Councils and grounds contractors mow banks that are too steep to walk behind a machine, and in winter they clear footpaths with the same crew. They need one radio-controlled tracked mower for slopes, with a snow blade that comes off in spring. The operator stands clear of the slope and of thrown stones. The machine travels on a small trailer and lives in an unheated shed. A small works will sell it through machinery dealers, so worn parts must be replaceable with ordinary workshop tools. The depots already have 24 V chargers.

| Need | Target or limit |
|---|---|
| Volume | 300 a year |
| Ex-works price aim | €6,000 |
| Size with blade | at most 1,450 long, 1,450 wide, 750 mm high |
| Mass with blade | at most 350 kg |
| Cut width | at least 800 mm |
| Cut height | adjustable by radio, from 40 mm or less to 120 mm or more |
| Knife tip speed | at most 96.5 m/s, the usual mower limit |
| Slope | 30°, up and across |
| Speed on the level | at least 4 km/h |
| Power for the tracks | 2,000 W |
| Electrical system | 24 V |
| Width cleared of snow | at least 1,150 mm |
| Blade edge when raised | at least 150 mm above the ground, for ramps |
| Snow lifted | 20 kg |
| Push on the blade | 1,800 N, also at its lower edge |
| Duty | three hours a day, with short breaks |
| Surroundings | −15 to 35 °C, rain, dust, salted slush |
| Safety | a button on the machine, or loss of radio, stops the tracks and the cutting |
| Blade change | one person, hand tools, 20 minutes |

The designer's answer:

**1. Three load cases.** I plan for 300 kg.
- Climbing 30° takes 300 × 9.81 × sin 30° = 1,470 N, plus rolling drag.
- Ploughing takes 1,800 N, or 0.61 of the weight, which is about all that the tracks can grip.
- The deck with engine, alternator and tank weighs about 105 kg (estimate), so the lift carries 1,030 N.

**2. Petrol for the knives, electricity for the tracks.** An all-battery machine needs some 9 kW for three hours, or 27 kWh. At 150 Wh/kg that is 180 kg of cells and most of the price. Hydraulic track drive adds a pump, oil tank, hoses and radio-controlled valves for only 2 kW. I take a 12 kW vertical-shaft engine, a 28 V 110 A alternator and two 1,000 W gearmotors. The motors draw 2 × 52 = 104 A at rating, so two 12 V 20 Ah batteries only cover peaks. At 60 % efficiency the alternator takes about 5 kW, which leaves 7 kW for cutting.

**3. The engine rides on the deck.** On the frame, its belts would have to follow 122 mm of deck travel over a centre distance of at most 239 mm, and V-belts don't run so far out of line. On the deck, the belts keep their length. The price is a heavier lift.

**4. Two staggered cutters.** One 880 mm circle doesn't fit a deck 680 long. Two circles of 223 radius do. Their spindles stand 434 apart across the machine and 152 apart along it, so the swaths overlap by 12 mm while the tips pass 14 mm apart. Pulleys of 115 and 138 mm give 2,975 rpm and 69 m/s at the tips. The knives swing on bushes, so they give way to a stone. Skirts reach 13 mm below the knives' underside, and a rubber flap closes the front.

**5. Lifting the deck level.** Four bell cranks carry it. A channel ties each side's pair, and one actuator pushes each channel. The worst leverage is at the lowest cut: 1,030 × 63/36 = 1,800 N, against 2 × 2,500 N. Two 300 N gas struts take part of that. Springs on both sides of each trunnion let one actuator lead the other. At the bottom the channels land on stop screws. At the top the front cranks' eyes just reach the channel's web and back up the limit switches.

**6. Driving the tracks.** Each sprocket has a pitch radius of 99 mm. Geared 22:1, the motors would reach 5.1 km/h but give only 63 N m each, or 1,270 N, which is 200 N short of what a 30° climb takes before drag. I gear them 27:1, for 77 N m each at 4.1 km/h.

| | Two motors give | Needed |
|---|---|---|
| Rated, 77 N m each | 1,560 N | level mowing; 1,470 N to climb, before drag |
| Peak, 130 N m each | 2,630 N | 1,470 N and drag to climb; 1,800 N to plough |

The controller limits each motor to 52 × 130/77 = 88 A, which holds the peak at 130 N m; its full 110 A would give 163 N m. The peak loads the key with 130/0.0125 = 10.4 kN, or 108 MPa on its 3 × 32 mm flank in the hub. The sprocket sits 41 mm beyond the shaft's shoulder. If both track runs pull 1,313 N, the 25 mm shaft bends at 70 MPa. The gearbox bearings' radial rating must be confirmed with the supplier. Idlers and rollers turn on pairs of sealed 6204 bearings, on axles held at both ends. The idlers slide in slots to tension the track.

**7. A blade that holds against the ground.** The edge is 145 mm below the blade's pivots, and the actuators pull on a 69 mm lever: 1,800 × 145/69/2 = 1,890 N each. They are rated at 2,500 N, and hold 5,000 N. If one took everything, it would hold 3,780 N.
- Each pivot then carries √(1,980² + 1,550²) = 2,510 N. This puts 146 N m on the 8 × 38 mm bracket at its knee, or 76 MPa.
- The pivot pin is in single shear. It bends at 2,510 × 9/165 = 137 MPa, and at twice that if one side takes all, so it is C45.
- Snow spread evenly over the width bends the 30 mm stiffener tube between the arms with 900 × (493 − 322) = 154 N m, or 82 MPa, without help from the sheet. With the push at the lower edge, the actuators' pull adds to this, and the tube needs the folded sheet's help.

**8. A frame of plate and tube.** Two 6 mm side plates carry motors, axles and cranks, and cross tubes join them. Guard rails of 40 mm tube run along both sides of the engine, with a stub on each front post as a handhold. The electrics sit in a steel box at the rear, with drain holes, gauze on both vents and an aerial outside.

**9. Stopping.** The stop button opens the main contactor. The track brakes then close by spring, and the controller earths the ignition. When the radio is lost, the receiver's fail-safe halts the tracks, and the controller earths the ignition as well. Both battery poles have 200 A fuses. Leads to the deck hang in loops that stay slack over its whole travel, and the blade's leads end in plugs.

**Making 300 a year**
- Plates, deck, box and blade: laser-cut and folded S235 in a few stock thicknesses. No press tools are needed, which serves the price.
- Frame and guards: sawn box tube, MIG-welded in a jig.
- Blade arms, sprockets and cutter bars: laser-cut S355. Knives: 450 HB wear steel, ground.
- Idlers and rollers: sand-cast steel, 1,200 of each a year, with turned seats. Spindle housings: sand-cast aluminium, turned.
- Pins, axles, spindles and belt pulleys: turned C45.
- Bought: engine, alternator, gearmotors, actuators, struts, rubber tracks, bearings, belts, tank, batteries, controller and radio.

**Assembly and service**
1. Weld and coat frame, deck and blade.
2. Fit wheels, axles, tensioners, gearmotors and sprockets.
3. Build spindles onto the deck, and engine, alternator and tank onto the belt case, then join the two.
4. Pin the cranks to the deck, bring it in from below, then pin the cranks to the frame and add the channels and actuators.
5. Lever on and tension the tracks.
6. Fit the electrics, then the lid.
7. Bolt on the blade brackets and clevises, then pin the blade.

Spindles come out downwards with the belt case in place. Belts come out through a hatch and two covered openings. For knives, scraper, sprockets and wheel bearings, spanners, hex keys, levers for the track, circlip pliers, a puller and a press should do, which is to be tried.

**Check against the brief**

| Target | Verdict |
|---|---|
| Size | met: 1,300 × 1,310 × 670 mm, deck at its highest |
| Mass | 300 kg estimated; to be weighed |
| Cut width and height | met: 880 mm; 30 to 152 mm |
| Tip speed | met: 69 m/s |
| Thrown stones | not shown: at the highest cut the skirts end 139 mm above the ground; a throw test must settle the operator's distance, or the skirts must be longer |
| Slope | tipping sideways at 30° needs a centre of gravity above 581/tan 30° = 1,006 mm, so met; tipping lengthwise isn't shown, as the idlers stand only 719 mm apart and the centre of gravity has yet to be worked out, with and without the blade; steady climbing missed: the slope alone takes 1,470 × 0.099/2 = 73 of each motor's rated 77 N m, and 104 × 73/77 = 99 of the alternator's 110 A. That leaves 1,560 − 1,470 = 90 N for the drag, or 3 % of the weight, and rubber tracks on grass are likely to take more. Before release, the drag has to be measured, and gearmotors and alternator sized to carry it continuously, which those in the model aren't; grip and engine lubrication to be tested |
| Speed | met: 4.1 km/h at rated motor speed, to be timed |
| Track power, voltage | met: 2,000 W, 24 V, except for the 12 V starter, which drains one battery only; a charge equaliser must be added, and isn't in the model yet |
| Depot chargers | a 24 V socket with a 10 A fuse is fitted; the depots must be asked for their chargers' current and plug |
| Snow width | met: 1,290 mm, but 20 mm narrower than the tracks |
| Raised edge | met: 172 mm |
| 20 kg of snow | met: 196 × 272/69 = 770 N, shared by two actuators; the blade's own weight adds less than that |
| 1,800 N push | strength to be tested; it takes 89 N m per motor, above rating, so only in bursts |
| Duty | to be tested; the alternator covers the motors' rating with little to spare, and 5 litres last about 50 minutes at full load |
| Stopping | tracks to be tested; cutting missed, as the knives have no brake and run on after the ignition is cut |
| Surroundings, blade change | to be tested |
| Price | not costed, so the parts list must be priced before release; folded plate, sawn tube and catalogue units serve it |

One weak spot that I don't accept: the knives have no clutch or brake, so they turn while ploughing unless they are taken off. Before release, the cutter drive must get a clutch with a brake that leaves the alternator running. Its place has to be worked out, as the pulley for all three belts fills the crankshaft's seat. The model still lacks this clutch with its brake.

Weak spots that stay open: the tracks run on uncut grass beside the swath, and buyers must be asked whether they can live with that. The blade can't be angled and has no trip springs, so a hidden kerb hits the whole load path; it must get trip springs or shear bolts.

design.py (build123d, millimetres) builds the pieces and their assembly, and ends with product, the parts list, where each made piece names the folder of its shop programs. Its other words: bodies: what moves as one, the first standing still; joins: how the copies of a body hold; joints: a tree, each at 0 in the pose drawn; stops: copies that meet at the end of a range; loops: pins that close a linkage; couples: gears, screws, belts and cables; rolls: how it runs on the floor; springs: their two ends; cables: drawn only; order: each copy with the way it comes from, and how far; show: about six seconds of the product at work; along: threaded on before the wire is fixed; yearly: how many are made in a year; spec: the ratings, loads, sizes and flows of such a product; drives: what moves each axis; tools: tool points with their payload. Part 1 of 4:

FILE: design.py
"""Radio-controlled tracked slope mower with snow blade. Front is +x, the right side is -y."""
from math import acos, atan, atan2, cos, degrees, hypot, radians, sin, tan

from build123d import *


SIDES = (-1, 1)  # right, left
LOW = (Align.CENTER, Align.CENTER, Align.MIN)
HIGH = (Align.CENTER, Align.CENTER, Align.MAX)
HEAVY, PLATE, LIGHT, SHEET = 6, 4, 3, 2  # stock thicknesses
CLEAR = {3: 3.4, 4: 4.5, 5: 5.5, 6: 6.6, 8: 9, 10: 11}
PITCH = {3: 0.5, 4: 0.7, 5: 0.8, 6: 1, 8: 1.25, 10: 1.5}

# Frame
SIDE_Y, RAIL_Z, RAIL_W = 498, 320, 32  # outer face, top and folded width of the side plates
SIDE_T, SIDE_R = HEAVY, 7.5
INNER_Y, FOLD_Z = SIDE_Y - SIDE_T, RAIL_Z - SIDE_T - SIDE_R
RAIL_X = (-262, 384)
LOW_TUBE = (-300, 160)  # keeps the side plates from spreading
FRONT_X, CROSS_W, CROSS_H = 425, 35, 60
TUBE, STUB, WALL, CORNER = 40, 30, 2, 3
REAR_X, SEAT_Z, SEAT_W, REAR_HALF = -475, 300, 60, 470  # rear cross tube and the fold that it sits on
GUARD_Y = 386
GUARD = [(-515, GUARD_Y, 300), (-515, GUARD_Y, 501), (-285, GUARD_Y, 568), (175, GUARD_Y, 568), (445, 346, 469), (445, 304, 270)]
STUB_X, STUB_Z, STUB_END, REAR_STUB_Y, REAR_STUB_L = 448, 438, 510, 409, 33
POST_LEAN = degrees(atan2(GUARD[4][1] - GUARD[5][1], GUARD[4][2] - GUARD[5][2]))
FRONT_PLATE_Z, VENT_Z, VENTS = (305, 460), (401, 415), [(116, 140), (152, 199), (210, 272)]
UPRIGHT_X, UPRIGHT_Z = -248, (266, 456)
UPRIGHT_Y, UPRIGHT_FOOT_L = SIDE_Y - RAIL_W - TUBE / 2, RAIL_W - SIDE_T
STOP_X, STOP_Z, STOP_SCREW_L = 30, 290, 65

# Running gear
TRACK_Y, TRACK_W, LINKS = 581, 148, 37
LUG_H, CARCASS, STRIP, CORD = 14, 10, 18, 6  # lug height; wing, centre strip and cords below the outer face
BAR_D, BAR_IN, GROOVE_W, GROOVE_IN = 16, 10, 14, 7  # drive bars in the centre groove
PATH_W, GUIDE_AT = 40, 27  # the wheels' path astride the groove, and the guide teeth beside it
SIPE, SIPES, SIPE_PITCH = 1.5, 4, 8
IDLER_R, ROLLER_R, WHEEL_W, HUB_D, HUB_W = 72, 56, 36, 62, 38
IDLER_Z, ROLLER_Z = LUG_H + STRIP + IDLER_R, LUG_H + STRIP + ROLLER_R
CARRIER_X, CARRIER_Y, CARRIER_Z, CARRIER_LOW = -77, 624, 135, 75
NOSE_R = IDLER_Z - CARRIER_LOW
NOSE_AT, WEB_HALF, ROLLER_AT, LUG_AT, SLOT_AT, SLOT_L = 373, 362, 116, 278, 352, 72  # from the carrier's middle
IDLER_X = (-432, 287)
STATIONS = [(IDLER_X[0], IDLER_Z), (CARRIER_X - ROLLER_AT, ROLLER_Z), (CARRIER_X + ROLLER_AT, ROLLER_Z), (IDLER_X[1], IDLER_Z)]
AXLE_D, AXLE_L, AXLE_HOLE, AXLE_THREAD = 19.98, CARRIER_Y - INNER_Y - 1, 20.4, 24
WHEEL_BEARING, SPINDLE_BEARING = (20, 47, 14), (25, 52, 15)  # 6204 and 6205
CIRCLIP_GROOVE = (49.5, 1.85)  # DIN 472, 47 bore
SPACER_D, SPACER_BORE, END_WASHER, END_WASHER_T = 28, 20.5, (38, 11.5), 8
LONG_SPACER, SHORT_SPACER = TRACK_Y - WHEEL_BEARING[2] - SIDE_Y, CARRIER_Y - PLATE - TRACK_Y - WHEEL_BEARING[2]
ROD_OFF, TENSION_LEG, TENSION_ROD, TENSION_T, TENSION_HOLE = 19, 20, 110, 5, 8.2
SPROCKET, TEETH, SPROCKET_T = (-345, 258), 11, 10
PITCH_R = 99
SPROCKET_R = PITCH_R + CORD - GROOVE_IN - 0.5
DRIVE_D, DRIVE_KEY, DRIVE_HUB = 25, (8, 7, 40), (45, 40, 50)  # shaft, DIN 6885 key; hub, its spigot and length
KEY_SUNK = 4  # DIN 6885, 8 x 7
DRIVE_END = TRACK_Y + SPROCKET_T / 2 + 4  # outer face of the hub
GEAR_PCD, GEAR_NOSE, MOTOR_OFF, MOTOR_D, MOTOR_END = 104, 60, 27, 108, 280

# Deck lift
LIFT_Y, PIVOT_X, PIVOT_Z = 440, (-110, 254), 300
CRANK_UP, CRANK_BACK, EYE_R = 67, (-88, 11), 14
CRANK_Y, EAR_Y, EAR_T = (430, 442), 436, 6
PIN_D, PIN_HOLE, PIN_HEAD = 11.9, 12.3, (20, 3)
BUSH_D, BUSH_BORE, BUSH_L, BOSS_D, BOSS_HOLE = 20, 12, 39, 21.8, 22
BOSS_L = SIDE_Y - LIFT_Y - BUSH_L / 2 - 0.5
TIE_W, TIE_T, TIE_UP, TIE_DOWN, TIE_OVER = 46, 3, 22, 15, 16
TIE_Z = PIVOT_Z + CRANK_UP
PIVOT_GRIP, TOP_GRIP, LINK_GRIP = SIDE_Y - LIFT_Y + BUSH_L / 2 + 0.5, TIE_W + 0.5, 16.5
RAM_PIN, RAM_STROKE, RAM_CLOSED = (-214, 421), 90, 190  # closed, from the rear pin to the rod's end
RAM_CASE, RAM_SPAN = 178, 300
TRUNNION = (RAM_PIN[0] + RAM_SPAN, RAM_PIN[1])
CRANK_DOWN = 51.5  # the cranks' turn to the lowest cut
TIE_BACK, TIE_DROP = CRANK_UP * sin(radians(CRANK_DOWN)), CRANK_UP * (1 - cos(radians(CRANK_DOWN)))
DECK_DOWN = round(hypot(RAM_SPAN - TIE_BACK, TIE_DROP) - RAM_SPAN, 2)
DECK_UP, RAM_ROD_END = DECK_DOWN + RAM_STROKE, RAM_CLOSED - DECK_DOWN  # the actuator's travel gives cut heights of 30 to 152
STOP_Y, STOP_TOP = LIFT_Y - (TIE_W - TIE_T) / 2, TIE_Z - TIE_DOWN - TIE_DROP  # the tie bar lands on the stop screw's head, and the raised deck would meet its tip
BLOCK, SPRING_L, SPRING_D, SPRING_WIRE, SPRING_FREE, SPRING_COILS = 25, 38, 20, 3.5, 44, 6
COLLAR_L = RAM_SPAN - RAM_ROD_END - BLOCK / 2 - SPRING_L
EXTENSION_L, EXTENSION_THREAD, EXTENSION_STUD = 127, 24, 14
TRUNNION_D, TRUNNION_BORE, TRUNNION_L, ROD_HOLE = 15.97, 16, 38, 10.5
EYE_W, EYE_BORE, FORK = 12, 12.1, 8.5  # actuator eyes; their lugs stand this far from the middle
EYE_SLEEVE = (12, 8.5, 2 * FORK - PLATE)
STRUT_FOOT, STRUT_TOP, STRUT_Y, STRUT_BODY = (-57, 298), (185, 376), 452, 122
STRUT_GRIP, STRUT_COLLAR, STRUT_STUD = LIFT_Y + TIE_W / 2 - TIE_T - STRUT_Y + 4.5, (12, 3.5), 12
STRUT_PIN_D, STRUT_VENT, STRUT_THREAD = 7.9, 7, 14
STRUT_BOSS_L, LID_BOSS_L, SMALL_BOSS_D = INNER_Y - STRUT_Y - 5, 14, 16

# Deck and cutters
DECK_X, DECK_HALF, DECK_Z, SKIRT_Z, LIP_Z = (-270, 410), 454, 205, 90, 168
FLAP_T, FLAP_BOLT_Z, FLAP_BOLTS = 5, 181, [-424, -212, 0, 212, 424]
CASE_X, CASE_HALF, CASE_Z, CASE_T, CASE_FOOT = (-232, 246), 320, 274, PLATE, 32  # belt case
CASE_BOLTS = [(x, s * (CASE_HALF + 18)) for s in SIDES for x in (-200, 7, 214)]
COVER_Y, COVER_W, COVER_REAR, COVER_LIP, COVER_SCREW_AT, COVER_SCREW_Z = 246, 132, -222, 40, 46, 249  # a cover over each spindle
COVER_SCREW_X, OPENING_X, OPENING_W = -205, (-185, 220), 112
HATCH_HOLE, HATCH_D, HATCH_PCD = 130, 180, 158  # under the engine pulley; the case's roof has the same hole
ENGINE_X, ENGINE_Z, ENGINE_PCD, CRANK_D, CRANK_L, CRANK_KEY = 72, 298, 254, 25.4, 78, 6.35  # SAE J609 vertical-shaft flange
PEDESTAL_X, PEDESTAL_HALF = (-64, 228), 142
SPINDLES = [(-29, -217), (123, 217)]  # so far back that the front flap, folded in, ends short of the knives
CUT_R, CUT_Z, KNIFE_T, BAR_T, KNIFE_AT, BAR_BOLT_AT = 223, 103, 5, 6, 140, 25
BAR_Z = CUT_Z + KNIFE_T + 0.5
SPINDLE_Z, SPINDLE_FLANGE, SPINDLE_COLLAR, SPINDLE_SPIGOT = BAR_Z + BAR_T, (70, 10), (32, 5.5), (20, 5)
HOUSING_TOP = DECK_Z - PLATE
LOWER_BEARING_Z = SPINDLE_Z + SPINDLE_FLANGE[1] + SPINDLE_COLLAR[1]
HOUSING_L, HOUSING_D, HOUSING_FLANGE, HOUSING_PCD = HOUSING_TOP - LOWER_BEARING_Z + 4, 66, (112, 12), 92
SLEEVE_L = HOUSING_TOP - LOWER_BEARING_Z - 2 * SPINDLE_BEARING[2]
BELT_W, BELT_H, GROOVE_H, GROOVE_ANGLE, BELT_Z = 12.7, (8, 8, 10), 13.75, 38, (229, 244, 259)  # two 4L belts and an XPA in ISO 4183 SPA grooves
SMALL_GROOVE_ANGLE, SMALL_DATUM_D, DATUM_IN = 34, 118, 2.75  # ISO 4183 SPA: the angle up to this datum diameter, and the datum's depth under the rim
ENGINE_PULLEY_D, SPINDLE_PULLEY_D, ALTERNATOR_PULLEY_D, JOCKEY_D = 115, 138, 80, 76
PULLEY_Z, ENGINE_PULLEY_L, SPINDLE_PULLEY_TOP = 219, 50, 254
PULLEY_HUB_D, PULLEY_SPACER_L = 45, 6
SPINDLE_L = SPINDLE_PULLEY_TOP - 1 - SPINDLE_Z
JOCKEYS, JOCKEY_TRAVEL, JOCKEY_BUSH = [(62, -110), (62, 110)], 40, (16, 10.5, PLATE + 0.3)  # each on its belt's slack run
SLIDE_W, SLIDE_T, SLIDE_L, ADJUSTER_Z = 30, 5, 220, 236  # from the jockey to the leg that its screw sets, in front of the case
ALTERNATOR_X, ALTERNATOR_SIZE, ALTERNATOR_EARS, ALTERNATOR_EAR_T, ALTERNATOR_TRAVEL = -158, (140, 136), 88, 14, 26
TANK_X, TANK_Z, TANK_SIZE, STAND_Y, TANK_BOLT_AT = -177, 540, (164, 276), 160, 31
STAND_TOP = TANK_Z - 2 - HEAVY

# Snow blade
BLADE_PIVOT, BLADE_HALF, BLADE_T, BLADE_CORNER = (457, 145), 645, 3, 45
BLADE_TOP, BLADE_FACETS = (569, 393), [(90, -74), (90, -57), (64, -37)]  # length and slope of each facet
SCRAPER, CLAMP, SCRAPER_SCREW, SCRAPER_SCREWS, SCRAPER_PITCH = (24, 98, 10), (26, 66, 5), 46, 16, 84  # along the lowest facet: from, to, thickness
SUNK_HEAD = 13.44  # ISO 10642, M6
STIFFENER_AT, ARM_T, ARM_Y, ARM_W = 40, 6, 493, 38
BRACKET_T, BRACKET_Z, BRACKET_BOLTS, BRACKET_HOLE = 8, 260, (274, 354), (452, 172, 8)
ARM_TOE, LUG_TOE, GUSSET_Y = 58, 32, 608  # how far arms and lugs back the lowest facet, and the gussets behind its corners
BLADE_RAM_Y, BLADE_RAM_PIN, BLADE_RAM_L, BLADE_RAM_SLOPE = 385, (445, 283), 178, -36
CLEVIS_W, CLEVIS_BOLT_AT, CLEVIS_BOLT_Z = 84, 27, 297
BLADE_UP, BLADE_ON_GROUND, BLADE_DOWN = -3, 59.5, 62  # actuator travel; the last of it takes up the scraper's wear
BLADE_LOWERED, TRACK_PUSH = 39, 1800  # the blade's turn to the ground, and newtons

# Rear box
BOX_X, BOX_HALF, BOX_Z = (-540, -355), 356, SEAT_Z + TUBE
FLOOR_Z = BOX_Z + SHEET
LID_Z, LID_KNEE, LID_REAR, LID_FRONT, LID_LIP, LID_HALF = 580, -440, (BOX_X[0] - SHEET - 0.5, 523), -349, 18, 363
LID_SLOPE = degrees(atan2(LID_Z - LID_REAR[1], LID_KNEE - LID_REAR[0]))
LID_PIVOT, LID_OPEN, LID_WASHER_T, SHOULDER_L = (-338, 553), 115, 1.6, 10
LID_EAR_Y = GUARD_Y - TUBE / 2 - LID_BOSS_L - LID_WASHER_T - LIGHT / 2
GRIP_W, GRIP_OUT, GRIP_Z = 140, 22, 484  # the tab that the lid is lifted by
RECESS_Y, RECESS, RECESS_AT = -210, (56, 240), 48
TRAY_TILT, PANEL_AT = LID_SLOPE - 6, 33  # the recess's floor falls 6 degrees to the rear, so that rain runs out
DRAIN_D, DRAINS = 8, [(x, s * (BOX_HALF - 8)) for x in (BOX_X[0] + 10, BOX_X[1] - 14) for s in SIDES]
FAN_AT, FAN, FAN_HOLES = (-448, 440), 80, 71.5
GROMMETS = [(-206, 384), (206, 384), (-322, 520), (322, 520), (-25, 400)]  # the last is behind the tank
GROMMET_HOLE, GROMMET_BORES, AERIAL_AT = 34, (24, 17), (-285, 533)  # the first two grommets have the wider bore
SWITCH_HOLE, SWITCHES, CATCH_Z = 22.3, [(-270, 465), (-215, 465)], 506  # IEC 60947 22 mm panel holes
BATTERY, BATTERY_X, BATTERY_Y, STRAP_W, STRAP_FOOT = (77, 181, 167), (-486, -409), 110, 50, 26  # 12 V 20 Ah
BOX_MID = (BOX_X[0] + BOX_X[1]) / 2
CONTROLLER_AT, CONTROLLER, CONTROLLER_STUDS = (-462, -242), (100, 170, 40), (120, 130)
BOARD, BOARD_HOLES, BOARD_T, BOARDS, STANDOFF = (80, 70), (72, 62), 1.6, [(-492, -100), (-403, -100)], 10
BOARD_PLUS, BOARD_MINUS, BOARD_RADIO, BOARD_OUT = (-17, 28), (-22, 28), (22, 29), [(-14, -28), (14, -28)]  # terminals
RECEIVER_AT, RELAY_AT, CONTACTOR_AT, FUSES = (-405, -38), (-394, -3), (-390, 292), [(-465, 292), (-505, 292)]  # the fuses in plus and minus
FUSE_HOLDER, FUSE_BOLTS = (36, 90, 30), 61  # for an ANL fuse, 81 x 22
FUSE_BLOCKS = [((-430, 292), 90), ((-492, -38), 0)]  # place and turn
HOLDER_STUDS, LARGE_STUDS, SMALL_STUDS, RELAY_STUDS = 54, 40, 34, 22  # from a unit's middle
TRANSMITTER_AT = (-398, -28)


# Geometry that several pieces share

def polar(r, angle, centre=(0, 0)):
    return centre[0] + r * cos(radians(angle)), centre[1] + r * sin(radians(angle))


def bent(points, t, r):
    """The section of a sheet t thick that lies to the left of the line through points, bent to the inner radius r."""
    line = [Vector(p) for p in points]
    left = [Vector(a.Y - b.Y, b.X - a.X).normalized() for a, b in zip(line, line[1:])]
    back = [line[0] + left[0] * t, *(p + (a + b) * (t / (1 + a.dot(b))) for p, a, b in zip(line[1:], left, left[1:])), line[-1] + left[-1] * t]
    with BuildSketch() as section:
        Polygon(*back, *line[::-1], align=None)
        for p, q, a, b in zip(line[1:], back[1:], left, left[1:]):
            outer, inner = (p, q) if a.cross(b).Z > 0 else (q, p)
            fillet(section.vertices().sort_by_distance(outer)[0], r + t)
            fillet(section.vertices().sort_by_distance(inner)[0], r)
    return section.sketch


def rounded(corners):
    """A polygon through (x, y) or (x, y, radius)."""
    with BuildSketch() as outline:
        Polygon(*(c[:2] for c in corners), align=None)
        for c in corners:
            if len(c) > 2:
                fillet(outline.vertices().sort_by_distance((c[0], c[1], 0))[0], c[2])
    return outline.sketch


def loop(wheels):
    """The closed line, anticlockwise, round wheels (x, y, r); a negative r presses on it from outside."""
    runs = []
    for a, b in zip(wheels, wheels[1:] + wheels[:1]):
        normal = degrees(atan2(b[1] - a[1], b[0] - a[0]) - acos((a[2] - b[2]) / hypot(b[0] - a[0], b[1] - a[1])))
        runs.append((Vector(polar(a[2], normal, a)), Vector(polar(b[2], normal, b))))
    edges = []
    for (a, b), (c, _) in zip(runs, runs[1:] + runs[:1]):
        edges += [Edge.make_line(a, b), Edge.make_tangent_arc(b, b - a, c)]
    return Wire(edges)


def turned(profile):
    """A solid of revolution about Z through the points (diameter, z)."""
    with BuildPart() as piece:
        with BuildSketch(Plane.XZ):
            Polygon(*((d / 2, z) for d, z in profile), align=None)
        revolve(axis=Axis.Z)
    return piece.part


def tapped(d, depth):
    """What a drill and tap take out, down from z = 0."""
    core, floor = d - PITCH[d], depth + 3 * PITCH[d]
    return turned([(0, 0), (d, 0), (d, -depth), (core, -depth), (core, -floor), (0, -floor - 0.3 * core)])


def sleeve(d, bore, length, edge=0.5):
    return turned([(bore, 0), (d - 2 * edge, 0), (d, edge), (d, length - edge), (d - 2 * edge, length), (bore, length)])


def ring(d, bore, length):
    with BuildPart() as piece:
        Cylinder(d / 2, length, align=LOW)
        Hole(bore / 2)
    return piece.part


def plate(outline, t, holes=()):
    """A flat piece about z = 0 with round holes (x, y, d)."""
    with BuildPart() as piece:
        extrude(outline, t / 2, both=True)
        for x, y, d in holes:
            with Locations((x, y)):
                Hole(d / 2)
    return piece.part


def sawn(length, w=TUBE, h=TUBE, start=(0, 0), end=(0, 0)):
    """A length of box tube along X; each end is cut at (mitre, bevel)."""
    with BuildPart() as piece:
        with BuildSketch(Plane.YZ.offset(-w)):
            RectangleRounded(w, h, CORNER)
            RectangleRounded(w - 2 * WALL, h - 2 * WALL, CORNER - WALL, mode=Mode.SUBTRACT)
        extrude(amount=length + 2 * w)
        for x, (mitre, bevel), keep in ((0, start, Keep.TOP), (length, end, Keep.BOTTOM)):
            split(bisect_by=Plane((x, 0, 0), z_dir=(1, -tan(radians(mitre)), -tan(radians(bevel)))), keep=keep)
    return piece.part


def block(x, y, z, r, top=0, bottom=0):
    """A box between the limits x, y and z, with round upright corners and round top and bottom edges."""
    with BuildPart() as piece:
        with BuildSketch(Plane.XY.offset(z[0])):
            with Locations((sum(x) / 2, sum(y) / 2)):
                RectangleRounded(x[1] - x[0], y[1] - y[0], r)
        extrude(amount=z[1] - z[0])
        for radius, end in ((top, -1), (bottom, 0)):
            if radius:
                fillet(piece.edges().group_by(Axis.Z)[end], radius)
    return piece.part


def rod(a, b, d):
    """A round bar from a to b."""
    return Solid.make_cylinder(d / 2, (Vector(b) - Vector(a)).length, Plane(a, z_dir=Vector(b) - Vector(a)))


def wire(points, d, r):
    """A round wire or hose through points, bent to the radius r."""
    with BuildPart() as piece:
        with BuildLine() as path:
            FilletPolyline(*points, radius=r)
        with BuildSketch(Plane(points[0], z_dir=Vector(points[1]) - Vector(points[0]))):
            Circle(d / 2)
        sweep(path=path.line)
    return piece.part


def other_hand(piece, about=Plane.XZ):
    with BuildPart() as twin:
        mirror(piece, about)
    return twin.part


def facing(point, way, across=None):
    """A place whose Z points along way."""
    return Location(Plane(point, x_dir=across or ((0, 1, 0) if abs(way[0]) > 0.5 else (1, 0, 0)), z_dir=way))


def outward(s, at, y):
    """On side s, at (x, z), so far from the middle, with Z pointing out."""
    return facing((at[0], s * y, at[1]), (0, s, 0))


def inward(s, at, y):
    return facing((at[0], s * y, at[1]), (0, -s, 0))


def upright(s, at, y, turn=0):
    """For a piece drawn in side view: its X forward and its Y up."""
    return facing((at[0], s * y, at[1]), (0, -1, 0)) * Rot(0, 0, turn)


def hanging(x, y, z):
    return facing((x, y, z), (0, 0, -1))


# Standard parts

HEX = {4: (7, 2.8, 3.2, 5), 5: (8, 3.5, 4.7, 6.2), 6: (10, 4, 5.2, 7), 8: (13, 5.3, 6.8, 9.2), 10: (16, 6.4, 8.4, 11.4), 11.1: (16, 7, 0, 0)}  # flats, head, nut, lock nut


def make_bolt(d, length):
    with BuildPart() as bolt:
        with BuildSketch():
            RegularPolygon(HEX[d][0] / 2, 6, major_radius=False)
        extrude(amount=HEX[d][1])
        Cylinder(d / 2, length, align=HIGH)
    return bolt.part


def make_nut(d, lock=False):
    flats, _, high, locked = HEX[d]
    with BuildPart() as nut:
        with BuildSketch():
            RegularPolygon(flats / 2, 6, major_radius=False)
        extrude(amount=high)
        if lock:
            Cylinder(0.45 * flats, locked, align=LOW)
        Hole(d / 2)
    return nut.part


WELD_NUT = (14, 6.5)  # DIN 929 M8: flats and height, as welded down


def make_weld_nut():
    with BuildPart() as nut:
        with BuildSketch():
            RegularPolygon(WELD_NUT[0] / 2, 6, major_radius=False)
            Circle(4, mode=Mode.SUBTRACT)
        extrude(amount=WELD_NUT[1])
    return nut.part


def make_screw(d, length, head, high):
    return turned([(0, -length), (d, -length), (d, 0), (head, 0), (head, 0.45 * high), (0.6 * head, high), (0, high)])


def make_countersunk_screw():
    with BuildPart() as screw:
        add(turned([(0, -25), (6, -25), (6, -3.72), (SUNK_HEAD, 0), (0, 0)]))
        with BuildSketch():
            RegularPolygon(2, 6, major_radius=False)
        extrude(amount=-2.5, mode=Mode.SUBTRACT)
    return screw.part


def make_shoulder_screw():
    with BuildPart() as screw:  # ISO 7379, 8 x 10, M6
        add(turned([(0, -21), (6, -21), (6, -SHOULDER_L), (7.97, -SHOULDER_L), (7.97, 0), (13, 0), (13, 5.5), (0, 5.5)]))
        with BuildSketch(Plane.XY.offset(5.5)):
            RegularPolygon(2, 6, major_radius=False)
        extrude(amount=-3.3, mode=Mode.SUBTRACT)
    return screw.part


def make_coach_bolt(length):
    with BuildPart() as bolt:  # ISO 8678, M8; its square neck keeps it from turning in a slot
        add(make_screw(8, length, 18, 4.9))
        Box(8.2, 8.2, 3, align=HIGH)
    return bolt.part


def make_clip(groove, d, t):
    with BuildPart() as clip:
        with BuildSketch():
            Circle(d / 2)
            Circle(groove / 2, mode=Mode.SUBTRACT)
            Polygon((0, -0.42 * groove), (d, -0.42 * groove), (d, 0.42 * groove), (0, 0.42 * groove), align=None, mode=Mode.SUBTRACT)
        extrude(amount=t)
    return clip.part


def make_key(w, h, length):
    with BuildPart() as key:  # stands on the floor of its seat, X outward, along Z
        with BuildSketch(Plane.YZ):
            SlotOverall(length, w, rotation=90)
        extrude(amount=h)
    return key.part


def make_bearing_ring(size, outer):
    bore, d, width = size
    return ring(d, bore + 9.2, width) if outer else ring(bore + 8.6, bore, width)


def make_threaded_rod(d, length):
    return turned([(0, -length), (d, -length), (d, 0), (0, 0)])


def make_clinch_nut():
    return turned([(6, -0.9), (CLINCH_HOLE, -0.9), (CLINCH_HOLE, 0), (11, 0), (11, 4), (6, 4)])


def make_stud(d, length):
    with BuildPart() as stud:
        Cylinder(d / 2, length, align=LOW)
    return stud.part


# Frame

GEAR_BOLTS = [polar(GEAR_PCD / 2, 45 + 90 * k, SPROCKET) for k in range(4)]


def axle_holes(middle):
    """Slots for the idlers and holes for the rollers, in side view."""
    with BuildSketch() as holes:
        with Locations([(middle + e * SLOT_AT, IDLER_Z) for e in SIDES]):
            SlotOverall(SLOT_L, AXLE_HOLE)
        with Locations([(middle + e * ROLLER_AT, ROLLER_Z) for e in SIDES]):
            Circle(AXLE_HOLE / 2)
    return holes.sketch


SKIRT_LOW = ROLLER_Z - 20  # the plates that hold the axles reach down to here


DRILLED_AFTER_BENDING = [(STRUT_FOOT, STRUT_VENT), *(((x, PIVOT_Z), BOSS_HOLE) for x in PIVOT_X)]


def side_plate_blank():
    front, rear, seat, shoulder = CARRIER_X + NOSE_AT, CARRIER_X - NOSE_AT, SEAT_Z - SIDE_T - SIDE_R, RAIL_Z - 8
    seat_x = (REAR_X - 35, REAR_X + 30)
    relief = lambda x, way, z: [(x, z), (x, z - 4), (x + way * SIDE_T, z - 4)]
    outline = rounded([
        (FRONT_X, RAIL_Z - CROSS_H), (FRONT_X, RAIL_Z), (RAIL_X[1] + SIDE_T, RAIL_Z), *relief(RAIL_X[1], 1, FOLD_Z)[::-1], *relief(RAIL_X[0], -1, FOLD_Z),
        (RAIL_X[0] - SIDE_T, shoulder, 3), (seat_x[1] + SIDE_T, shoulder, 3), *relief(seat_x[1], 1, seat)[::-1], (seat_x[0], seat),
        (seat_x[0], 265, 10), (rear, 195, 30), (rear, IDLER_Z + NOSE_R), (rear, CARRIER_LOW), (rear + 150, SKIRT_LOW), (front - 150, SKIRT_LOW), (front, CARRIER_LOW), (front, IDLER_Z + NOSE_R), (380, RAIL_Z - CROSS_H, 10)])
    with BuildPart() as side:
        with BuildSketch(Plane.XZ):
            add(outline)
            with Locations((front, IDLER_Z), (rear, IDLER_Z)):
                Circle(NOSE_R)
            add(axle_holes(CARRIER_X), mode=Mode.SUBTRACT)
        extrude(amount=-SIDE_T)
        for (x0, x1), z, w in ((RAIL_X, RAIL_Z, RAIL_W), (seat_x, SEAT_Z, SEAT_W)):
            extrude(Plane.YZ.offset(x0) * bent([(w, z), (0, z), (0, z - 20)], SIDE_T, SIDE_R), x1 - x0, dir=(1, 0, 0))
        for (x, z), d in [(SPROCKET, GEAR_NOSE + 0.4), *((p, CLEAR[8]) for p in GEAR_BOLTS), *(((x, BRACKET_Z), CLEAR[8]) for x in BRACKET_BOLTS)]:
            with Locations(facing((x, 0, z), (0, -1, 0))):
                Hole(d / 2, SIDE_T)
    return side.part


def make_right_side_plate():
    with BuildPart() as side:
        add(side_plate_blank())
        for (x, z), d in DRILLED_AFTER_BENDING:
            with Locations(facing((x, 0, z), (0, -1, 0))):
                Hole(d / 2)
    return side.part


def make_left_side_plate():
    return other_hand(make_right_side_plate())


def make_track_carrier():
    """Web and outer flange; the web's free edge, at y = 0, is welded to the side plate, with dummy axles and spacers bolted in as the jig."""
    wide, fold = CARRIER_Y - SIDE_Y, CARRIER_Z - 2 * PLATE
    with BuildPart() as carrier:
        extrude(Plane.YZ * bent([(wide, fold - 3), (wide, CARRIER_Z), (0, CARRIER_Z)], PLATE, PLATE), WEB_HALF, both=True)
        with BuildSketch(Plane.XZ.offset(-wide)):
            add(rounded([(-NOSE_AT, CARRIER_LOW), (150 - NOSE_AT, SKIRT_LOW), (NOSE_AT - 150, SKIRT_LOW), (NOSE_AT, CARRIER_LOW), (NOSE_AT, fold - 3), (-NOSE_AT, fold - 3)]))
            with Locations([(e * NOSE_AT, (fold - 3 + CARRIER_LOW) / 2) for e in SIDES]):
                Circle((fold - 3 - CARRIER_LOW) / 2)
            add(axle_holes(0), mode=Mode.SUBTRACT)
        extrude(amount=PLATE)
        with BuildSketch(Plane.XY.offset(CARRIER_Z)):
            with Locations([(e * ROLLER_AT, TRACK_Y - SIDE_Y) for e in SIDES]):
                SlotOverall(128, 44)
            with Locations([(e * WEB_HALF, TRACK_Y - SIDE_Y) for e in SIDES]):
                SlotOverall(204, 44)
        extrude(amount=-PLATE, mode=Mode.SUBTRACT)
    return carrier.part


CLEVIS_BOLTS = [BLADE_RAM_Y + e * CLEVIS_BOLT_AT for e in SIDES]
CRUSH_D, CRUSH_HOLE = 15.8, 16


def make_front_cross_tube():
    with BuildPart() as tube:
        add(sawn(2 * INNER_Y, CROSS_W, CROSS_H))
        with Locations([facing((INNER_Y + s * y, 0, CLEVIS_BOLT_Z - RAIL_Z + CROSS_H / 2), (0, 1, 0)) for s in SIDES for y in CLEVIS_BOLTS]):
            Hole(CRUSH_HOLE / 2)
    return tube.part


def make_crush_sleeve():
    """Welded through the cross tube and ground flush, so that a clevis bolt can be drawn tight."""
    return sleeve(CRUSH_D, CLEAR[8], CROSS_W)


def make_rear_cross_tube():
    return sawn(2 * REAR_HALF)


def tube_cap(size):
    """Welded into the end of a square tube, and ground flush."""
    inside = size - 2 * WALL - 0.3
    return plate(RectangleRounded(inside, inside, CORNER - WALL), SHEET)


def make_tube_cap():
    return tube_cap(TUBE)


def make_low_cross_tube():
    return sawn(2 * INNER_Y)


def make_rear_stub():
    return sawn(REAR_STUB_L, STUB, STUB)


def guard(k, s=-1):
    """Length k of a guard rail, counted from the rear post: its place, its length and its two cuts."""
    nodes = [Vector(x, s * y, z) for x, y, z in GUARD]
    ways = [(b - a).normalized() for a, b in zip(nodes, nodes[1:])]
    lateral = [Vector(0, 1, 0)] * 3 + [Vector(0, 0, 1).cross(ways[3]).normalized(), Vector(1, 0, 0).cross(ways[4])]
    within = lambda way, across: (way - across * way.dot(across)).normalized()
    cuts = [ways[0], ways[0] + ways[1], ways[1] + ways[2], ways[2] + within(ways[3], lateral[2]), within(ways[3], lateral[4]) + ways[4], ways[4]]
    up = ways[k].cross(lateral[k])
    angles = [tuple(round(degrees(atan(-n.dot(v) / n.dot(ways[k]))), 2) + 0 for v in (lateral[k], up)) for n in cuts[k:k + 2]]
    return Location(Plane(nodes[k], x_dir=ways[k], z_dir=up)), (nodes[k + 1] - nodes[k]).length, *angles


def guard_tube(k, s=-1):
    _, length, start, end = guard(k, s)
    return sawn(length, start=start, end=end)


def make_rear_post():
    return guard_tube(0)


def make_rear_rail():
    return guard_tube(1)


def make_top_rail():
    return guard_tube(2)


def make_right_front_rail():
    return guard_tube(3, -1)


def make_left_front_rail():
    return guard_tube(3, 1)


def make_front_post():
    return guard_tube(4)


def post_y(z, side):
    """The inner (-1) or outer (1) face of a front post at height z."""
    return GUARD[5][1] + (z - GUARD[5][2]) * tan(radians(POST_LEAN)) + side * TUBE / 2 / cos(radians(POST_LEAN))


STUB_L = STUB_END - post_y(STUB_Z, 1)


def make_side_stub():
    return sawn(STUB_L, STUB, STUB, (0, POST_LEAN), (0, POST_LEAN))


def make_front_plate():
    low, high = FRONT_PLATE_Z
    with BuildPart() as front:
        with BuildSketch():
            Polygon((-post_y(low, -1), low), (post_y(low, -1), low), (post_y(high, -1), high), (-post_y(high, -1), high), align=None)
            for s in SIDES:
                for y0, y1 in VENTS:
                    Polygon(*[(s * y0, VENT_Z[0]), (s * y1, VENT_Z[0]), (s * (y1 + 6), VENT_Z[1]), (s * (y0 + 6), VENT_Z[1])][::s], align=None, mode=Mode.SUBTRACT)
        extrude(amount=LIGHT)
    return front.part


def lug(reach, half, r, hole):
    """A lug that stands on x = -reach and ends round its hole."""
    with BuildSketch() as outline:
        Polygon((-reach, -half), (0, -r), (0, r), (-reach, half), align=None)
        Circle(r)
    return plate(outline.sketch, PLATE, [(0, 0, hole)])


def make_upright_lug():
    return lug(RAM_PIN[0] - UPRIGHT_X - TUBE / 2, 20, 12, 8.3)


def make_upright_cap():
    with BuildPart() as cap:
        add(block((-20, 20), (-20, 20), (0, 4), CORNER, top=1.5))
        add(block((-18.04, 18.04), (-18.04, 18.04), (-12, 0), 1))
        Box(31, 31, 12, align=HIGH, mode=Mode.SUBTRACT)
    return cap.part


SOCKET_Z, SOCKET_AT, SOCKET_SCREWS, SOCKET_PILOT = 430, 30, (-18, 18), 3.3


def make_upright():
    with BuildPart() as post:
        add(sawn(UPRIGHT_Z[1] - UPRIGHT_Z[0]))
        with Locations([(SOCKET_Z + z - UPRIGHT_Z[0], 0, TUBE / 2) for z in SOCKET_SCREWS]):
            Hole(SOCKET_PILOT / 2, WALL + 1)
    return post.part


def make_upright_foot():
    return sawn(UPRIGHT_FOOT_L)


def make_socket_bracket():
    """Its corner is the Z axis; one leg lies on the upright, the other holds the charging socket."""
    with BuildPart() as bracket:
        extrude(bent([(-SOCKET_AT - 22, 0), (0, 0), (0, 30)], SHEET, SHEET), 26, both=True)
        fillet(bracket.edges().filter_by(Axis.Y).group_by(Axis.X)[0], 8)
        with Locations(facing((-SOCKET_AT, 0, 0), (0, -1, 0))):
            Hole(SWITCH_HOLE / 2, SHEET)
        with Locations([facing((0, TUBE / 2, z), (1, 0, 0)) for z in SOCKET_SCREWS]):
            Hole(CLEAR[4] / 2, SHEET)
    return bracket.part


def make_stop_plate():
    reach = INNER_Y - STOP_Y
    return plate(rounded([(-50, -18, 6), (50, -18, 6), (50, reach), (-50, reach)]), HEAVY, [(0, 0, 10)])


def make_tension_lug():
    return plate(rounded([(-ROD_OFF, -16), (11, -16, 5), (11, 16, 5), (-ROD_OFF, 16)]), HEAVY, [(0, 0, CLEAR[8])])


# Running gear

def track_line(depth):
    """The line so far inside the track's outer face, in side view."""
    return loop([(IDLER_X[0], IDLER_Z, IDLER_R + STRIP - depth), (IDLER_X[1], IDLER_Z, IDLER_R + STRIP - depth), (*SPROCKET, PITCH_R + CORD - depth)])


def link_places(shift=0):
    """A place on the outer face for each link: X along the track, Z out of it."""
    line, places = track_line(CORD), []
    for k in range(LINKS):
        way = line % ((k + shift + 0.3) / LINKS % 1)
        out = Vector(way.Y, -way.X)
        places.append(Location(Plane(line @ ((k + shift + 0.3) / LINKS % 1) + out * CORD, x_dir=way, z_dir=out)))
    return places


def make_track():
    band = lambda outer, inner: Face(track_line(outer), [track_line(inner)])
    with BuildPart() as tread:
        with BuildSketch(Plane.XY.offset(LUG_H)):
            Polygon((-10, -23), (-1, -24), (3, -8), (17, -6), (17, 6), (3, 8), (-1, 24), (-10, 23), (-7, 0), align=None)
        with BuildSketch(Plane.XY.offset(-4)) as root:
            offset(tread.pending_faces[0].moved(Pos(0, 0, -LUG_H)), 7, kind=Kind.INTERSECTION)
        loft(ruled=True)
        with Locations((0, 0, LUG_H)):
            with GridLocations(0, SIPE_PITCH, 1, SIPES):
                Box(60, SIPE, SIPE, align=HIGH, mode=Mode.SUBTRACT)
    with BuildPart() as tooth:
        with BuildSketch(Plane.XY.offset(-CARCASS + 2)):
            Rectangle(28, 17)
        with BuildSketch(Plane.XY.offset(-STRIP - 22)):
            Rectangle(10, 11)
        loft(ruled=True)
    bar = rod((0, -GROOVE_W, -BAR_IN), (0, GROOVE_W, -BAR_IN), BAR_D - 0.2)
    links = link_places()
    with BuildPart() as track:
        extrude(band(0, CARCASS), TRACK_W / 2, both=True)
        extrude(band(-2, CARCASS), GROOVE_W + 0.5, both=True)
        extrude(band(CARCASS - 1, STRIP), PATH_W / 2, both=True)
        extrude(band(GROOVE_IN, STRIP + 1), GROOVE_W / 2, both=True, mode=Mode.SUBTRACT)
        add([p * bar for p in links])
        add([p * Pos(0, e * GUIDE_AT, 0) * tooth.part for p in links for e in SIDES])
        add([p * Rot(0, 0, 180) * Pos(0, -41, 0) * tread.part for p in link_places(0.25)] + [p * Pos(0, -41, 0) * tread.part for p in link_places(0.75)])
    return track.part


def sprocket_turn():
    """The sprocket's angle, with a drive bar in its first notch."""
    top = Vector(SPROCKET[0] - 40, SPROCKET[1] + PITCH_R)
    bar = min((p.position for p in link_places()), key=lambda p: (p - top).length)
    return degrees(atan2(bar.Y - SPROCKET[1], bar.X - SPROCKET[0]))


def make_sprocket():
    with BuildSketch() as windows:
        Circle(68)
        Circle(36, mode=Mode.SUBTRACT)
        for angle in (0, 90):
            Rectangle(150, 20, rotation=angle, mode=Mode.SUBTRACT)
        fillet(windows.vertices(), 8)
    with BuildPart() as sprocket:
        with BuildSketch() as outline:
            Circle(SPROCKET_R)
            with PolarLocations(PITCH_R + CORD - BAR_IN + 2, TEETH):
                Circle(BAR_D / 2 + 2, mode=Mode.SUBTRACT)
            fillet([v for v in outline.vertices() if len([e for e in outline.edges() if e.distance_to(v) < 0.01 and e.radius < 20]) == 1 and hypot(v.X, v.Y) > SPROCKET_R - 0.01], 7)
            add(windows.sketch, mode=Mode.SUBTRACT)
            Circle(DRIVE_HUB[1] / 2 + 0.15, mode=Mode.SUBTRACT)
        extrude(amount=SPROCKET_T / 2, both=True)
    return sprocket.part


def keyed(piece, width, to):
    with BuildPart() as hub:
        add(piece)
        Box(to, width, 200, align=(Align.MIN, Align.CENTER, Align.CENTER), mode=Mode.SUBTRACT)
    return hub.part


def bored(d, z0, z1, edge=0.5):
    """The profile of a bore, from its top mouth to its bottom one."""
    return [(d + 2 * edge, z1), (d, z1 - edge), (d, z0 + edge), (d + 2 * edge, z0)]


KEYWAY_TO = DRIVE_D / 2 + 3.3  # DIN 6885, 8 x 7


def make_sprocket_hub():
    d, spigot, length = DRIVE_HUB
    seat = -SPROCKET_T - 4
    return keyed(turned([(d - 2, -length), (d, 1 - length), (d, seat), (spigot, seat), (spigot, -1), (spigot - 2, 0), *bored(DRIVE_D, -length, 0)]), DRIVE_KEY[0], KEYWAY_TO)


DRIVE_SHOULDER = DRIVE_END - DRIVE_HUB[2] - INNER_Y


def make_gearmotor():
    """The flange is at z = 0, the output along +Z, the motor offset along +X."""
    with BuildPart() as motor:
        with BuildSketch():
            add(Face(loop([(0, 0, 68), (MOTOR_OFF, 0, 56)])))
        extrude(amount=-74)
        fillet(motor.edges().group_by(Axis.Z)[0], 8)
        add(turned([(0, 0), (GEAR_NOSE, 0), (GEAR_NOSE, DRIVE_SHOULDER - 8), (GEAR_NOSE - 10, DRIVE_SHOULDER - 3), (0, DRIVE_SHOULDER - 3)]))
        with Locations((MOTOR_OFF, 0)):
            add(turned([(0, -70), (MOTOR_D - 4, -70), (MOTOR_D - 4, -228), (MOTOR_D, -228), (MOTOR_D, 8 - MOTOR_END), (MOTOR_D - 16, -MOTOR_END), (0, -MOTOR_END)]))
        with PolarLocations(GEAR_PCD / 2, 4):
            add(tapped(8, 18), mode=Mode.SUBTRACT)
        with Locations((0, 0, -40)):
            Cylinder(15.05, 100, align=LOW, mode=Mode.SUBTRACT)
    return motor.part


def make_gearmotor_band():
    with BuildPart() as band:
        with Locations((MOTOR_OFF, 0, -228)):
            add(ring(MOTOR_D, MOTOR_D - 4, 6))
    return band.part


DRIVE_KEY_AT = DRIVE_SHOULDER + DRIVE_HUB[2] / 2


def make_gearmotor_shaft():
    end = DRIVE_SHOULDER + DRIVE_HUB[2] - 1
    with BuildPart() as shaft:
        add(turned([(0, -39.9), (30, -39.9), (30, DRIVE_SHOULDER), (DRIVE_D - 0.02, DRIVE_SHOULDER), (DRIVE_D - 0.02, end - 1), (DRIVE_D - 2, end), (0, end)]))
        with Locations((DRIVE_D / 2 - KEY_SUNK, 0, DRIVE_KEY_AT)):
            add(make_key(*DRIVE_KEY), mode=Mode.SUBTRACT)
        with Locations((0, 0, end)):
            add(tapped(10, 24), mode=Mode.SUBTRACT)
    return shaft.part


WHEEL_SEAT, WHEEL_LIP, WHEEL_EDGE = WHEEL_BEARING[1] - 0.02, 41, 1


def wheel_outside(r):
    hub, half = HUB_W / 2, WHEEL_W / 2
    rim = [(HUB_D - 2, hub), (HUB_D, half), (2 * r - 2 * WHEEL_EDGE, half), (2 * r, half - WHEEL_EDGE)]
    return [(d, -z) for d, z in rim] + rim[::-1]


def wheel(r):
    hub, seat, (groove, wide) = HUB_W / 2, WHEEL_BEARING[2], CIRCLIP_GROOVE
    return turned([*wheel_outside(r), (WHEEL_SEAT + 2, hub), (WHEEL_SEAT, hub - 1), (WHEEL_SEAT, seat + wide), (groove, seat + wide), (groove, seat), (WHEEL_SEAT, seat), (WHEEL_SEAT, -seat), (WHEEL_LIP, -seat), (WHEEL_LIP, -hub)])


def make_idler():
    return wheel(IDLER_R)


def make_road_roller():
    return wheel(ROLLER_R)


def make_long_spacer():
    return sleeve(SPACER_D, SPACER_BORE, LONG_SPACER)


def make_short_spacer():
    return sleeve(SPACER_D, SPACER_BORE, SHORT_SPACER)


def make_end_washer():
    return ring(*END_WASHER, END_WASHER_T)


def make_circlip():
    with BuildPart() as clip:
        add(ring(CIRCLIP_GROOVE[0], 41.5, 1.75))
        Box(30, 9, 4, align=(Align.MIN, Align.CENTER, Align.CENTER), mode=Mode.SUBTRACT)
    return clip.part


def make_axle():
    with BuildPart() as axle:
        add(turned([(0, 0), (AXLE_D - 2, 0), (AXLE_D, 1), (AXLE_D, AXLE_L - 1), (AXLE_D - 2, AXLE_L), (0, AXLE_L)]))
        with Locations((0, 0, AXLE_L), hanging(0, 0, 0)):
            add(tapped(10, AXLE_THREAD), mode=Mode.SUBTRACT)
    return axle.part


def make_tension_bracket():
    """Lies on z = 0 under the axle bolt; its leg takes the rod, which points along -X."""
    with BuildPart() as bracket:
        extrude(Plane.XZ * bent([(-TENSION_LEG, ROD_OFF + 9), (-TENSION_LEG, 0), (15, 0)], TENSION_T, TENSION_T), 15, both=True)
        Hole(CLEAR[10] / 2, TENSION_T * 2)
        with Locations(facing((-TENSION_LEG, 0, ROD_OFF), (-1, 0, 0))):
            Hole(TENSION_HOLE / 2, TENSION_T)
    return bracket.part


# Deck lift

def make_crank_plate():
    with BuildSketch() as outline:
        add(Face(loop([(0, 0, EYE_R + 1), (0, CRANK_UP, EYE_R + 1), (*CRANK_BACK, EYE_R)])))
        add(rounded([(-15, 13, 3), (-15, 41, 3), (-58, 16, 3)]), mode=Mode.SUBTRACT)
    return plate(outline.sketch, PLATE, [(0, 0, BUSH_D + 0.3), (0, CRANK_UP, BUSH_D + 0.3), (*CRANK_BACK, PIN_HOLE)])


def bush(d, bore, length):
    return turned([(d - 1, 0), (d, 0.5), (d, length - 0.5), (d - 1, length), *bored(bore, 0, length)])


def make_pivot_boss():
    return bush(BOSS_D, BUSH_BORE, BOSS_L)


def make_crank_bush():
    return bush(BUSH_D, BUSH_BORE, BUSH_L)


def make_lid_boss():
    return bush(SMALL_BOSS_D, 6, LID_BOSS_L)


def make_strut_boss():
    d, length = SMALL_BOSS_D, STRUT_BOSS_L
    return turned([(d - 1, 0), (d, 0.5), (d, length - 0.5), (d - 1, length), (5, length), (5, STRUT_THREAD), (6, STRUT_THREAD), (6, 0)])


TIE_SPAN = PIVOT_X[1] - PIVOT_X[0]
TIE_HOLES = [(0, 0, PIN_HOLE), (TIE_SPAN, 0, PIN_HOLE), (STRUT_TOP[0] - PIVOT_X[0], STRUT_TOP[1] - TIE_Z, CLEAR[6])]


def make_tie_bar():
    half = TIE_W / 2
    with BuildPart() as bar:
        extrude(Plane.YZ.offset(-TIE_OVER) * bent([(half, -TIE_DOWN), (half, TIE_UP), (-half, TIE_UP), (-half, -TIE_DOWN)], TIE_T, TIE_T), TIE_SPAN + 2 * TIE_OVER, dir=(1, 0, 0))
        for x, z, d in TIE_HOLES:
            with Locations(facing((x, 0, z), (0, 1, 0))):
                Hole(d / 2)
    return bar.part


CLIP_GROOVES = {PIN_D: (9, 1.15), STRUT_PIN_D: (6, 0.75)}  # DIN 6799


def pin_profile(d, length, head):
    return [(0, -length), (d - 1.6, -length), (d, 0.8 - length), (d, 0), (head[0], 0), (head[0], head[1] - 1.5), (head[0] - 3, head[1]), (0, head[1])]


def pin(grip):
    """A headed pin, down from z = 0, with a groove for an E-clip."""
    groove, wide = CLIP_GROOVES[PIN_D]
    with BuildPart() as piece:
        add(turned(pin_profile(PIN_D, grip + 4, PIN_HEAD)))
        with Locations((0, 0, -grip - wide)):
            add(ring(PIN_D + 2, groove, wide), mode=Mode.SUBTRACT)
    return piece.part


def make_pivot_pin():
    return pin(PIVOT_GRIP)


def make_tie_pin():
    return pin(TOP_GRIP)


def make_link_pin():
    return pin(LINK_GRIP)


def make_strut_pin():
    """Its collar bears inside the tie bar's outer flange at z = 0, and a nut outside draws it tight."""
    (collar, thick), (groove, wide), d, tip = STRUT_COLLAR, CLIP_GROOVES[STRUT_PIN_D], STRUT_PIN_D, -STRUT_GRIP - 3
    return turned([(0, tip), (d - 1, tip), (d, tip + 0.5), (d, -STRUT_GRIP - wide), (groove, -STRUT_GRIP - wide), (groove, -STRUT_GRIP), (d, -STRUT_GRIP), (d, -thick),
                   (collar, -thick), (collar, 0), (6, 0), (6, STRUT_STUD - 0.6), (4.8, STRUT_STUD), (0, STRUT_STUD)])


def make_trunnion_lug():
    foot = TIE_Z + TIE_UP - TRUNNION[1]
    return plate(rounded([(-24, foot), (24, foot), (24, 17, 12), (-24, 17, 12)]), PLATE, [(0, 0, TRUNNION_BORE + 0.4)])


def make_trunnion_block():
    with BuildPart() as trunnion:
        Box(BLOCK, BLOCK, BLOCK)
        with Locations(Rot(0, 90, 0)):
            Hole(ROD_HOLE / 2)
        Hole(TRUNNION_BORE / 2)
    return trunnion.part


TRUNNION_HEAD, TRUNNION_OUT = (22, 3), BLOCK / 2 + 0.5 + PLATE
TRUNNION_CROSS = TRUNNION_OUT + 0.3


def trunnion_pin_blank():
    return turned(pin_profile(TRUNNION_D, TRUNNION_L, TRUNNION_HEAD))


def make_trunnion_pin():
    """A slip fit in the block; the rod extension runs through both and locks them together."""
    with BuildPart() as piece:
        add(trunnion_pin_blank())
        with Locations(facing((0, 0, -TRUNNION_CROSS), (1, 0, 0))):
            Hole(ROD_HOLE / 2)
    return piece.part


def make_rod_extension():
    return turned([(0, -EXTENSION_STUD), (8, -EXTENSION_STUD), (10, 1 - EXTENSION_STUD), (10, EXTENSION_L - 1), (8, EXTENSION_L), (0, EXTENSION_L)])


def make_rod_collar():
    """Seats the rear spring, and locks the extension in the actuator's rod."""
    return bush(22, 10, COLLAR_L)


def make_rod_spring():
    return ring(SPRING_D, SPRING_D - 2 * SPRING_WIRE, SPRING_L)


def make_eye_sleeve():
    """The bolt clamps it between the lugs, and the actuator's eye turns on it."""
    return sleeve(*EYE_SLEEVE, 0.3)

def make_actuator(tube, motor):
    """Its rear pin is the Z axis, its tube lies along X, and its motor lies above, towards +Y, also along X."""
    with BuildPart() as case:
        with BuildSketch():
            Circle(10)
            Rectangle(20, 20, align=(Align.MIN, Align.CENTER))
            Circle(EYE_BORE / 2, mode=Mode.SUBTRACT)
        extrude(amount=EYE_W / 2, both=True)
        with BuildSketch(Plane.YZ.offset(15)):
            add(rounded([(-20, -21, 8), (62, -21, 20), (62, 21, 20), (-20, 21, 8)]))
        extrude(amount=24)
        with Locations(facing((39, 41, 0), (1, 0, 0))):
            add(turned([(0, 0), (41, 0), (41, motor - 42), (36, motor - 39), (17, motor - 39), (15, motor - 34), (0, motor - 34)]))
        for x0, x1, size in ((39, 56, 37), (56, tube - 9, 29), (tube - 9, tube, 35)):
            with BuildSketch(Plane.YZ.offset(x0)):
                RectangleRounded(size, size, 5)
                if size < 30:
                    with GridLocations(25, 25, 2, 2):
                        Circle(3.5)
            extrude(amount=x1 - x0)
        add(rod((17, 0, 0), (tube, 0, 0), 20.1), mode=Mode.SUBTRACT)
    return case.part


def make_deck_actuator_rod():
    with BuildPart() as ram:
        add(rod((17 - DECK_DOWN, 0, 0), (RAM_ROD_END, 0, 0), 20))
        with Locations(facing((RAM_ROD_END, 0, 0), (1, 0, 0))):
            add(tapped(10, EXTENSION_STUD + 3), mode=Mode.SUBTRACT)
    return ram.part


def make_blade_actuator_rod():
    with BuildPart() as ram:
        add(rod((17 - BLADE_UP, 0, 0), (BLADE_RAM_L - 16, 0, 0), 20))
        with BuildSketch():
            with Locations((BLADE_RAM_L - 9, 0)):
                SlotCenterToCenter(18, 15)
            with Locations((BLADE_RAM_L, 0)):
                Circle(10)
                Circle(EYE_BORE / 2, mode=Mode.SUBTRACT)
        extrude(amount=EYE_W / 2, both=True)
    return ram.part


STRUT_L = hypot(STRUT_TOP[0] - STRUT_FOOT[0], STRUT_TOP[1] - STRUT_FOOT[1])
STRUT_SLOPE = degrees(atan2(STRUT_TOP[1] - STRUT_FOOT[1], STRUT_TOP[0] - STRUT_FOOT[0]))


def strut_end(x, parts):
    with BuildPart() as end:
        add(parts)
        with Locations((x, 0)):
            Cylinder(7.5, 8)
            Hole(4.05)
    return end.part


def make_strut_body():
    with BuildPart() as body:
        add(strut_end(0, [rod((5, 0, 0), (16, 0, 0), 7), rod((16, 0, 0), (STRUT_BODY, 0, 0), 15)]))
        add(rod((19, 0, 0), (STRUT_BODY, 0, 0), 6.1), mode=Mode.SUBTRACT)
    return body.part


def make_strut_rod():
    return strut_end(STRUT_L, rod((80, 0, 0), (STRUT_L - 5, 0, 0), 6))


# Deck

HOUSING_BOLTS = [polar(HOUSING_PCD / 2, 45 + 90 * k, at) for at in SPINDLES for k in range(4)]
ENGINE_BOLTS = [polar(ENGINE_PCD / 2, 45 + 90 * k, (ENGINE_X, 0)) for k in range(4)]
HATCH_SCREWS = [polar(HATCH_PCD / 2, 45 + 90 * k) for k in range(4)]
COVER_SCREW_Y = [s * COVER_Y + e * COVER_SCREW_AT for s in SIDES for e in SIDES]


def make_deck():
    (rear, front), fold = DECK_X, 2 * PLATE
    with BuildPart() as deck:
        extrude(Plane.YZ.offset(rear + fold + 2) * bent([(DECK_HALF, SKIRT_Z), (DECK_HALF, DECK_Z), (-DECK_HALF, DECK_Z), (-DECK_HALF, SKIRT_Z)], PLATE, PLATE), front - rear - 2 * fold - 4, dir=(1, 0, 0))
        extrude(Plane.XZ * bent([(front, LIP_Z), (front, DECK_Z), (rear, DECK_Z), (rear, SKIRT_Z)], PLATE, PLATE), DECK_HALF - fold - 2, both=True)
        with Locations([facing((front, y, FLAP_BOLT_Z), (1, 0, 0)) for y in FLAP_BOLTS]):
            Hole(CLEAR[6] / 2, PLATE)
        with BuildSketch(Plane.XY.offset(DECK_Z)):
            with Locations(SPINDLES):
                Circle(23)
            with Locations((ENGINE_X, 0)):
                Circle(HATCH_HOLE / 2)
                with Locations(HATCH_SCREWS):
                    Circle(CLINCH_HOLE / 2)
            with Locations(HOUSING_BOLTS + CASE_BOLTS):
                Circle(CLEAR[8] / 2)
            with Locations(JOCKEYS):
                SlotCenterToCenter(JOCKEY_TRAVEL, JOCKEY_BUSH[0] + 0.5)
        extrude(amount=-PLATE, mode=Mode.SUBTRACT)
    return deck.part


def make_deck_hatch():
    """The belts and the engine pulley come out through its opening."""
    return plate(Circle(HATCH_D / 2), SHEET, [(*p, CLEAR[6]) for p in HATCH_SCREWS])


def make_deck_ear():
    foot = DECK_Z - PIVOT_Z - CRANK_BACK[1]
    with BuildSketch() as outline:
        Polygon((-35, foot), (35, foot), (EYE_R, 0), (-EYE_R, 0), align=None)
        Circle(EYE_R)
    return plate(outline.sketch, EAR_T, [(0, 0, PIN_HOLE)])


def strip(low, high, half, t, holes, d):
    """A strip along Y, on z = 0, with a row of holes on the Y axis."""
    with BuildPart() as piece:
        with Locations(((low + high) / 2, 0)):
            Box(high - low, 2 * half, t, align=LOW)
        with Locations([(0, y) for y in holes]):
            Hole(d / 2)
    return piece.part


def make_front_flap():
    return strip(-16, FLAP_BOLT_Z - SKIRT_Z, DECK_HALF - 10, FLAP_T, FLAP_BOLTS, CLEAR[6])


def make_flap_strip():
    return strip(-14, 14, DECK_HALF - 10, LIGHT, FLAP_BOLTS, CLEAR[6])


def cover_screws(y):
    """One screw in a belt cover's lip, and one in its rear end."""
    return facing((CASE_X[1] + SHEET, y, COVER_SCREW_Z), (1, 0, 0)), Pos(COVER_SCREW_X, y, CASE_Z + SHEET)


def make_belt_cover():
    front, top = CASE_X[1] + SHEET, CASE_Z + SHEET
    with BuildPart() as cover:
        extrude(Plane.XZ * bent([(front, top - COVER_LIP), (front, top), (COVER_REAR, top)], SHEET, SHEET), COVER_W / 2, both=True)
        with Locations([place for e in SIDES for place in cover_screws(e * COVER_SCREW_AT)]):
            Hole(CLEAR[6] / 2, SHEET)
    return cover.part


def make_belt_case():
    (rear, front), half, foot, fold = CASE_X, CASE_HALF, DECK_Z + CASE_T, 2 * CASE_T
    with BuildPart() as case:
        hat = [(half + CASE_FOOT, foot), (half, foot), (half, CASE_Z), (-half, CASE_Z), (-half, foot), (-half - CASE_FOOT, foot)]
        extrude(Plane.YZ.offset(rear + fold + 2) * bent(hat, CASE_T, CASE_T), front - rear - 2 * fold - 4, dir=(1, 0, 0))
        extrude(Plane.XZ * bent([(front, DECK_Z + 1), (front, CASE_Z), (rear, CASE_Z), (rear, DECK_Z + 1)], CASE_T, CASE_T), half - fold - 2, both=True)
        with Locations([(x, y, foot) for x, y in CASE_BOLTS]):
            Hole(CLEAR[8] / 2, CASE_T)
        with Locations([place for y in COVER_SCREW_Y for place in cover_screws(y)]):
            Hole(CLINCH_HOLE / 2, SHEET + CASE_T)
        with Locations([facing((front, y, ADJUSTER_Z), (1, 0, 0)) for _, y in JOCKEYS]):
            Hole(CLEAR[8] / 2, CASE_T)
        with Locations([(front, y, DECK_Z) for _, y in JOCKEYS]):  # the notches that guide the jockey slides
            Box(3 * CASE_T, SLIDE_W + 1, SLIDE_T + 1, align=LOW, mode=Mode.SUBTRACT)
        with BuildSketch(Plane.XY.offset(CASE_Z)):
            with Locations([(sum(OPENING_X) / 2, s * COVER_Y) for s in SIDES]):
                RectangleRounded(OPENING_X[1] - OPENING_X[0], OPENING_W, 20)
            with Locations((ENGINE_X, 0)):
                Circle(HATCH_HOLE / 2)
            with Locations(ENGINE_BOLTS):
                Circle(16)
            with Locations((ALTERNATOR_X, 0)):
                SlotCenterToCenter(ALTERNATOR_TRAVEL, ALTERNATOR_PULLEY_D + 6)
            with Locations([(ALTERNATOR_X, s * ALTERNATOR_EARS) for s in SIDES]):
                SlotCenterToCenter(ALTERNATOR_TRAVEL, CLEAR[8])
        extrude(amount=-CASE_T, mode=Mode.SUBTRACT)
    return case.part


def make_engine_pedestal():
    half = PEDESTAL_HALF
    with BuildPart() as pedestal:
        extrude(Plane.YZ.offset(PEDESTAL_X[0]) * bent([(half, CASE_Z), (half, ENGINE_Z), (-half, ENGINE_Z), (-half, CASE_Z)], PLATE, PLATE), PEDESTAL_X[1] - PEDESTAL_X[0], dir=(1, 0, 0))
        with Locations([(x, y, ENGINE_Z) for x, y in ENGINE_BOLTS]):
            Hole(CLEAR[10] / 2)
        with Locations((ENGINE_X, 0, ENGINE_Z)):
            Hole(30)
    return pedestal.part


THROTTLE_Z, THROTTLE_BOLTS = 486, (-6, -32)
STAND_SLEEVE_D, STAND_SLEEVE_HOLE = 11.8, 12


def make_tank_stand():
    return sawn(STAND_TOP - CASE_Z, STUB, STUB)


def make_throttle_stand():
    with BuildPart() as stand:
        add(make_tank_stand())
        with Locations([facing((THROTTLE_Z + z - CASE_Z, 0, 0), (0, 1, 0)) for z in THROTTLE_BOLTS]):
            Hole(STAND_SLEEVE_HOLE / 2)
    return stand.part
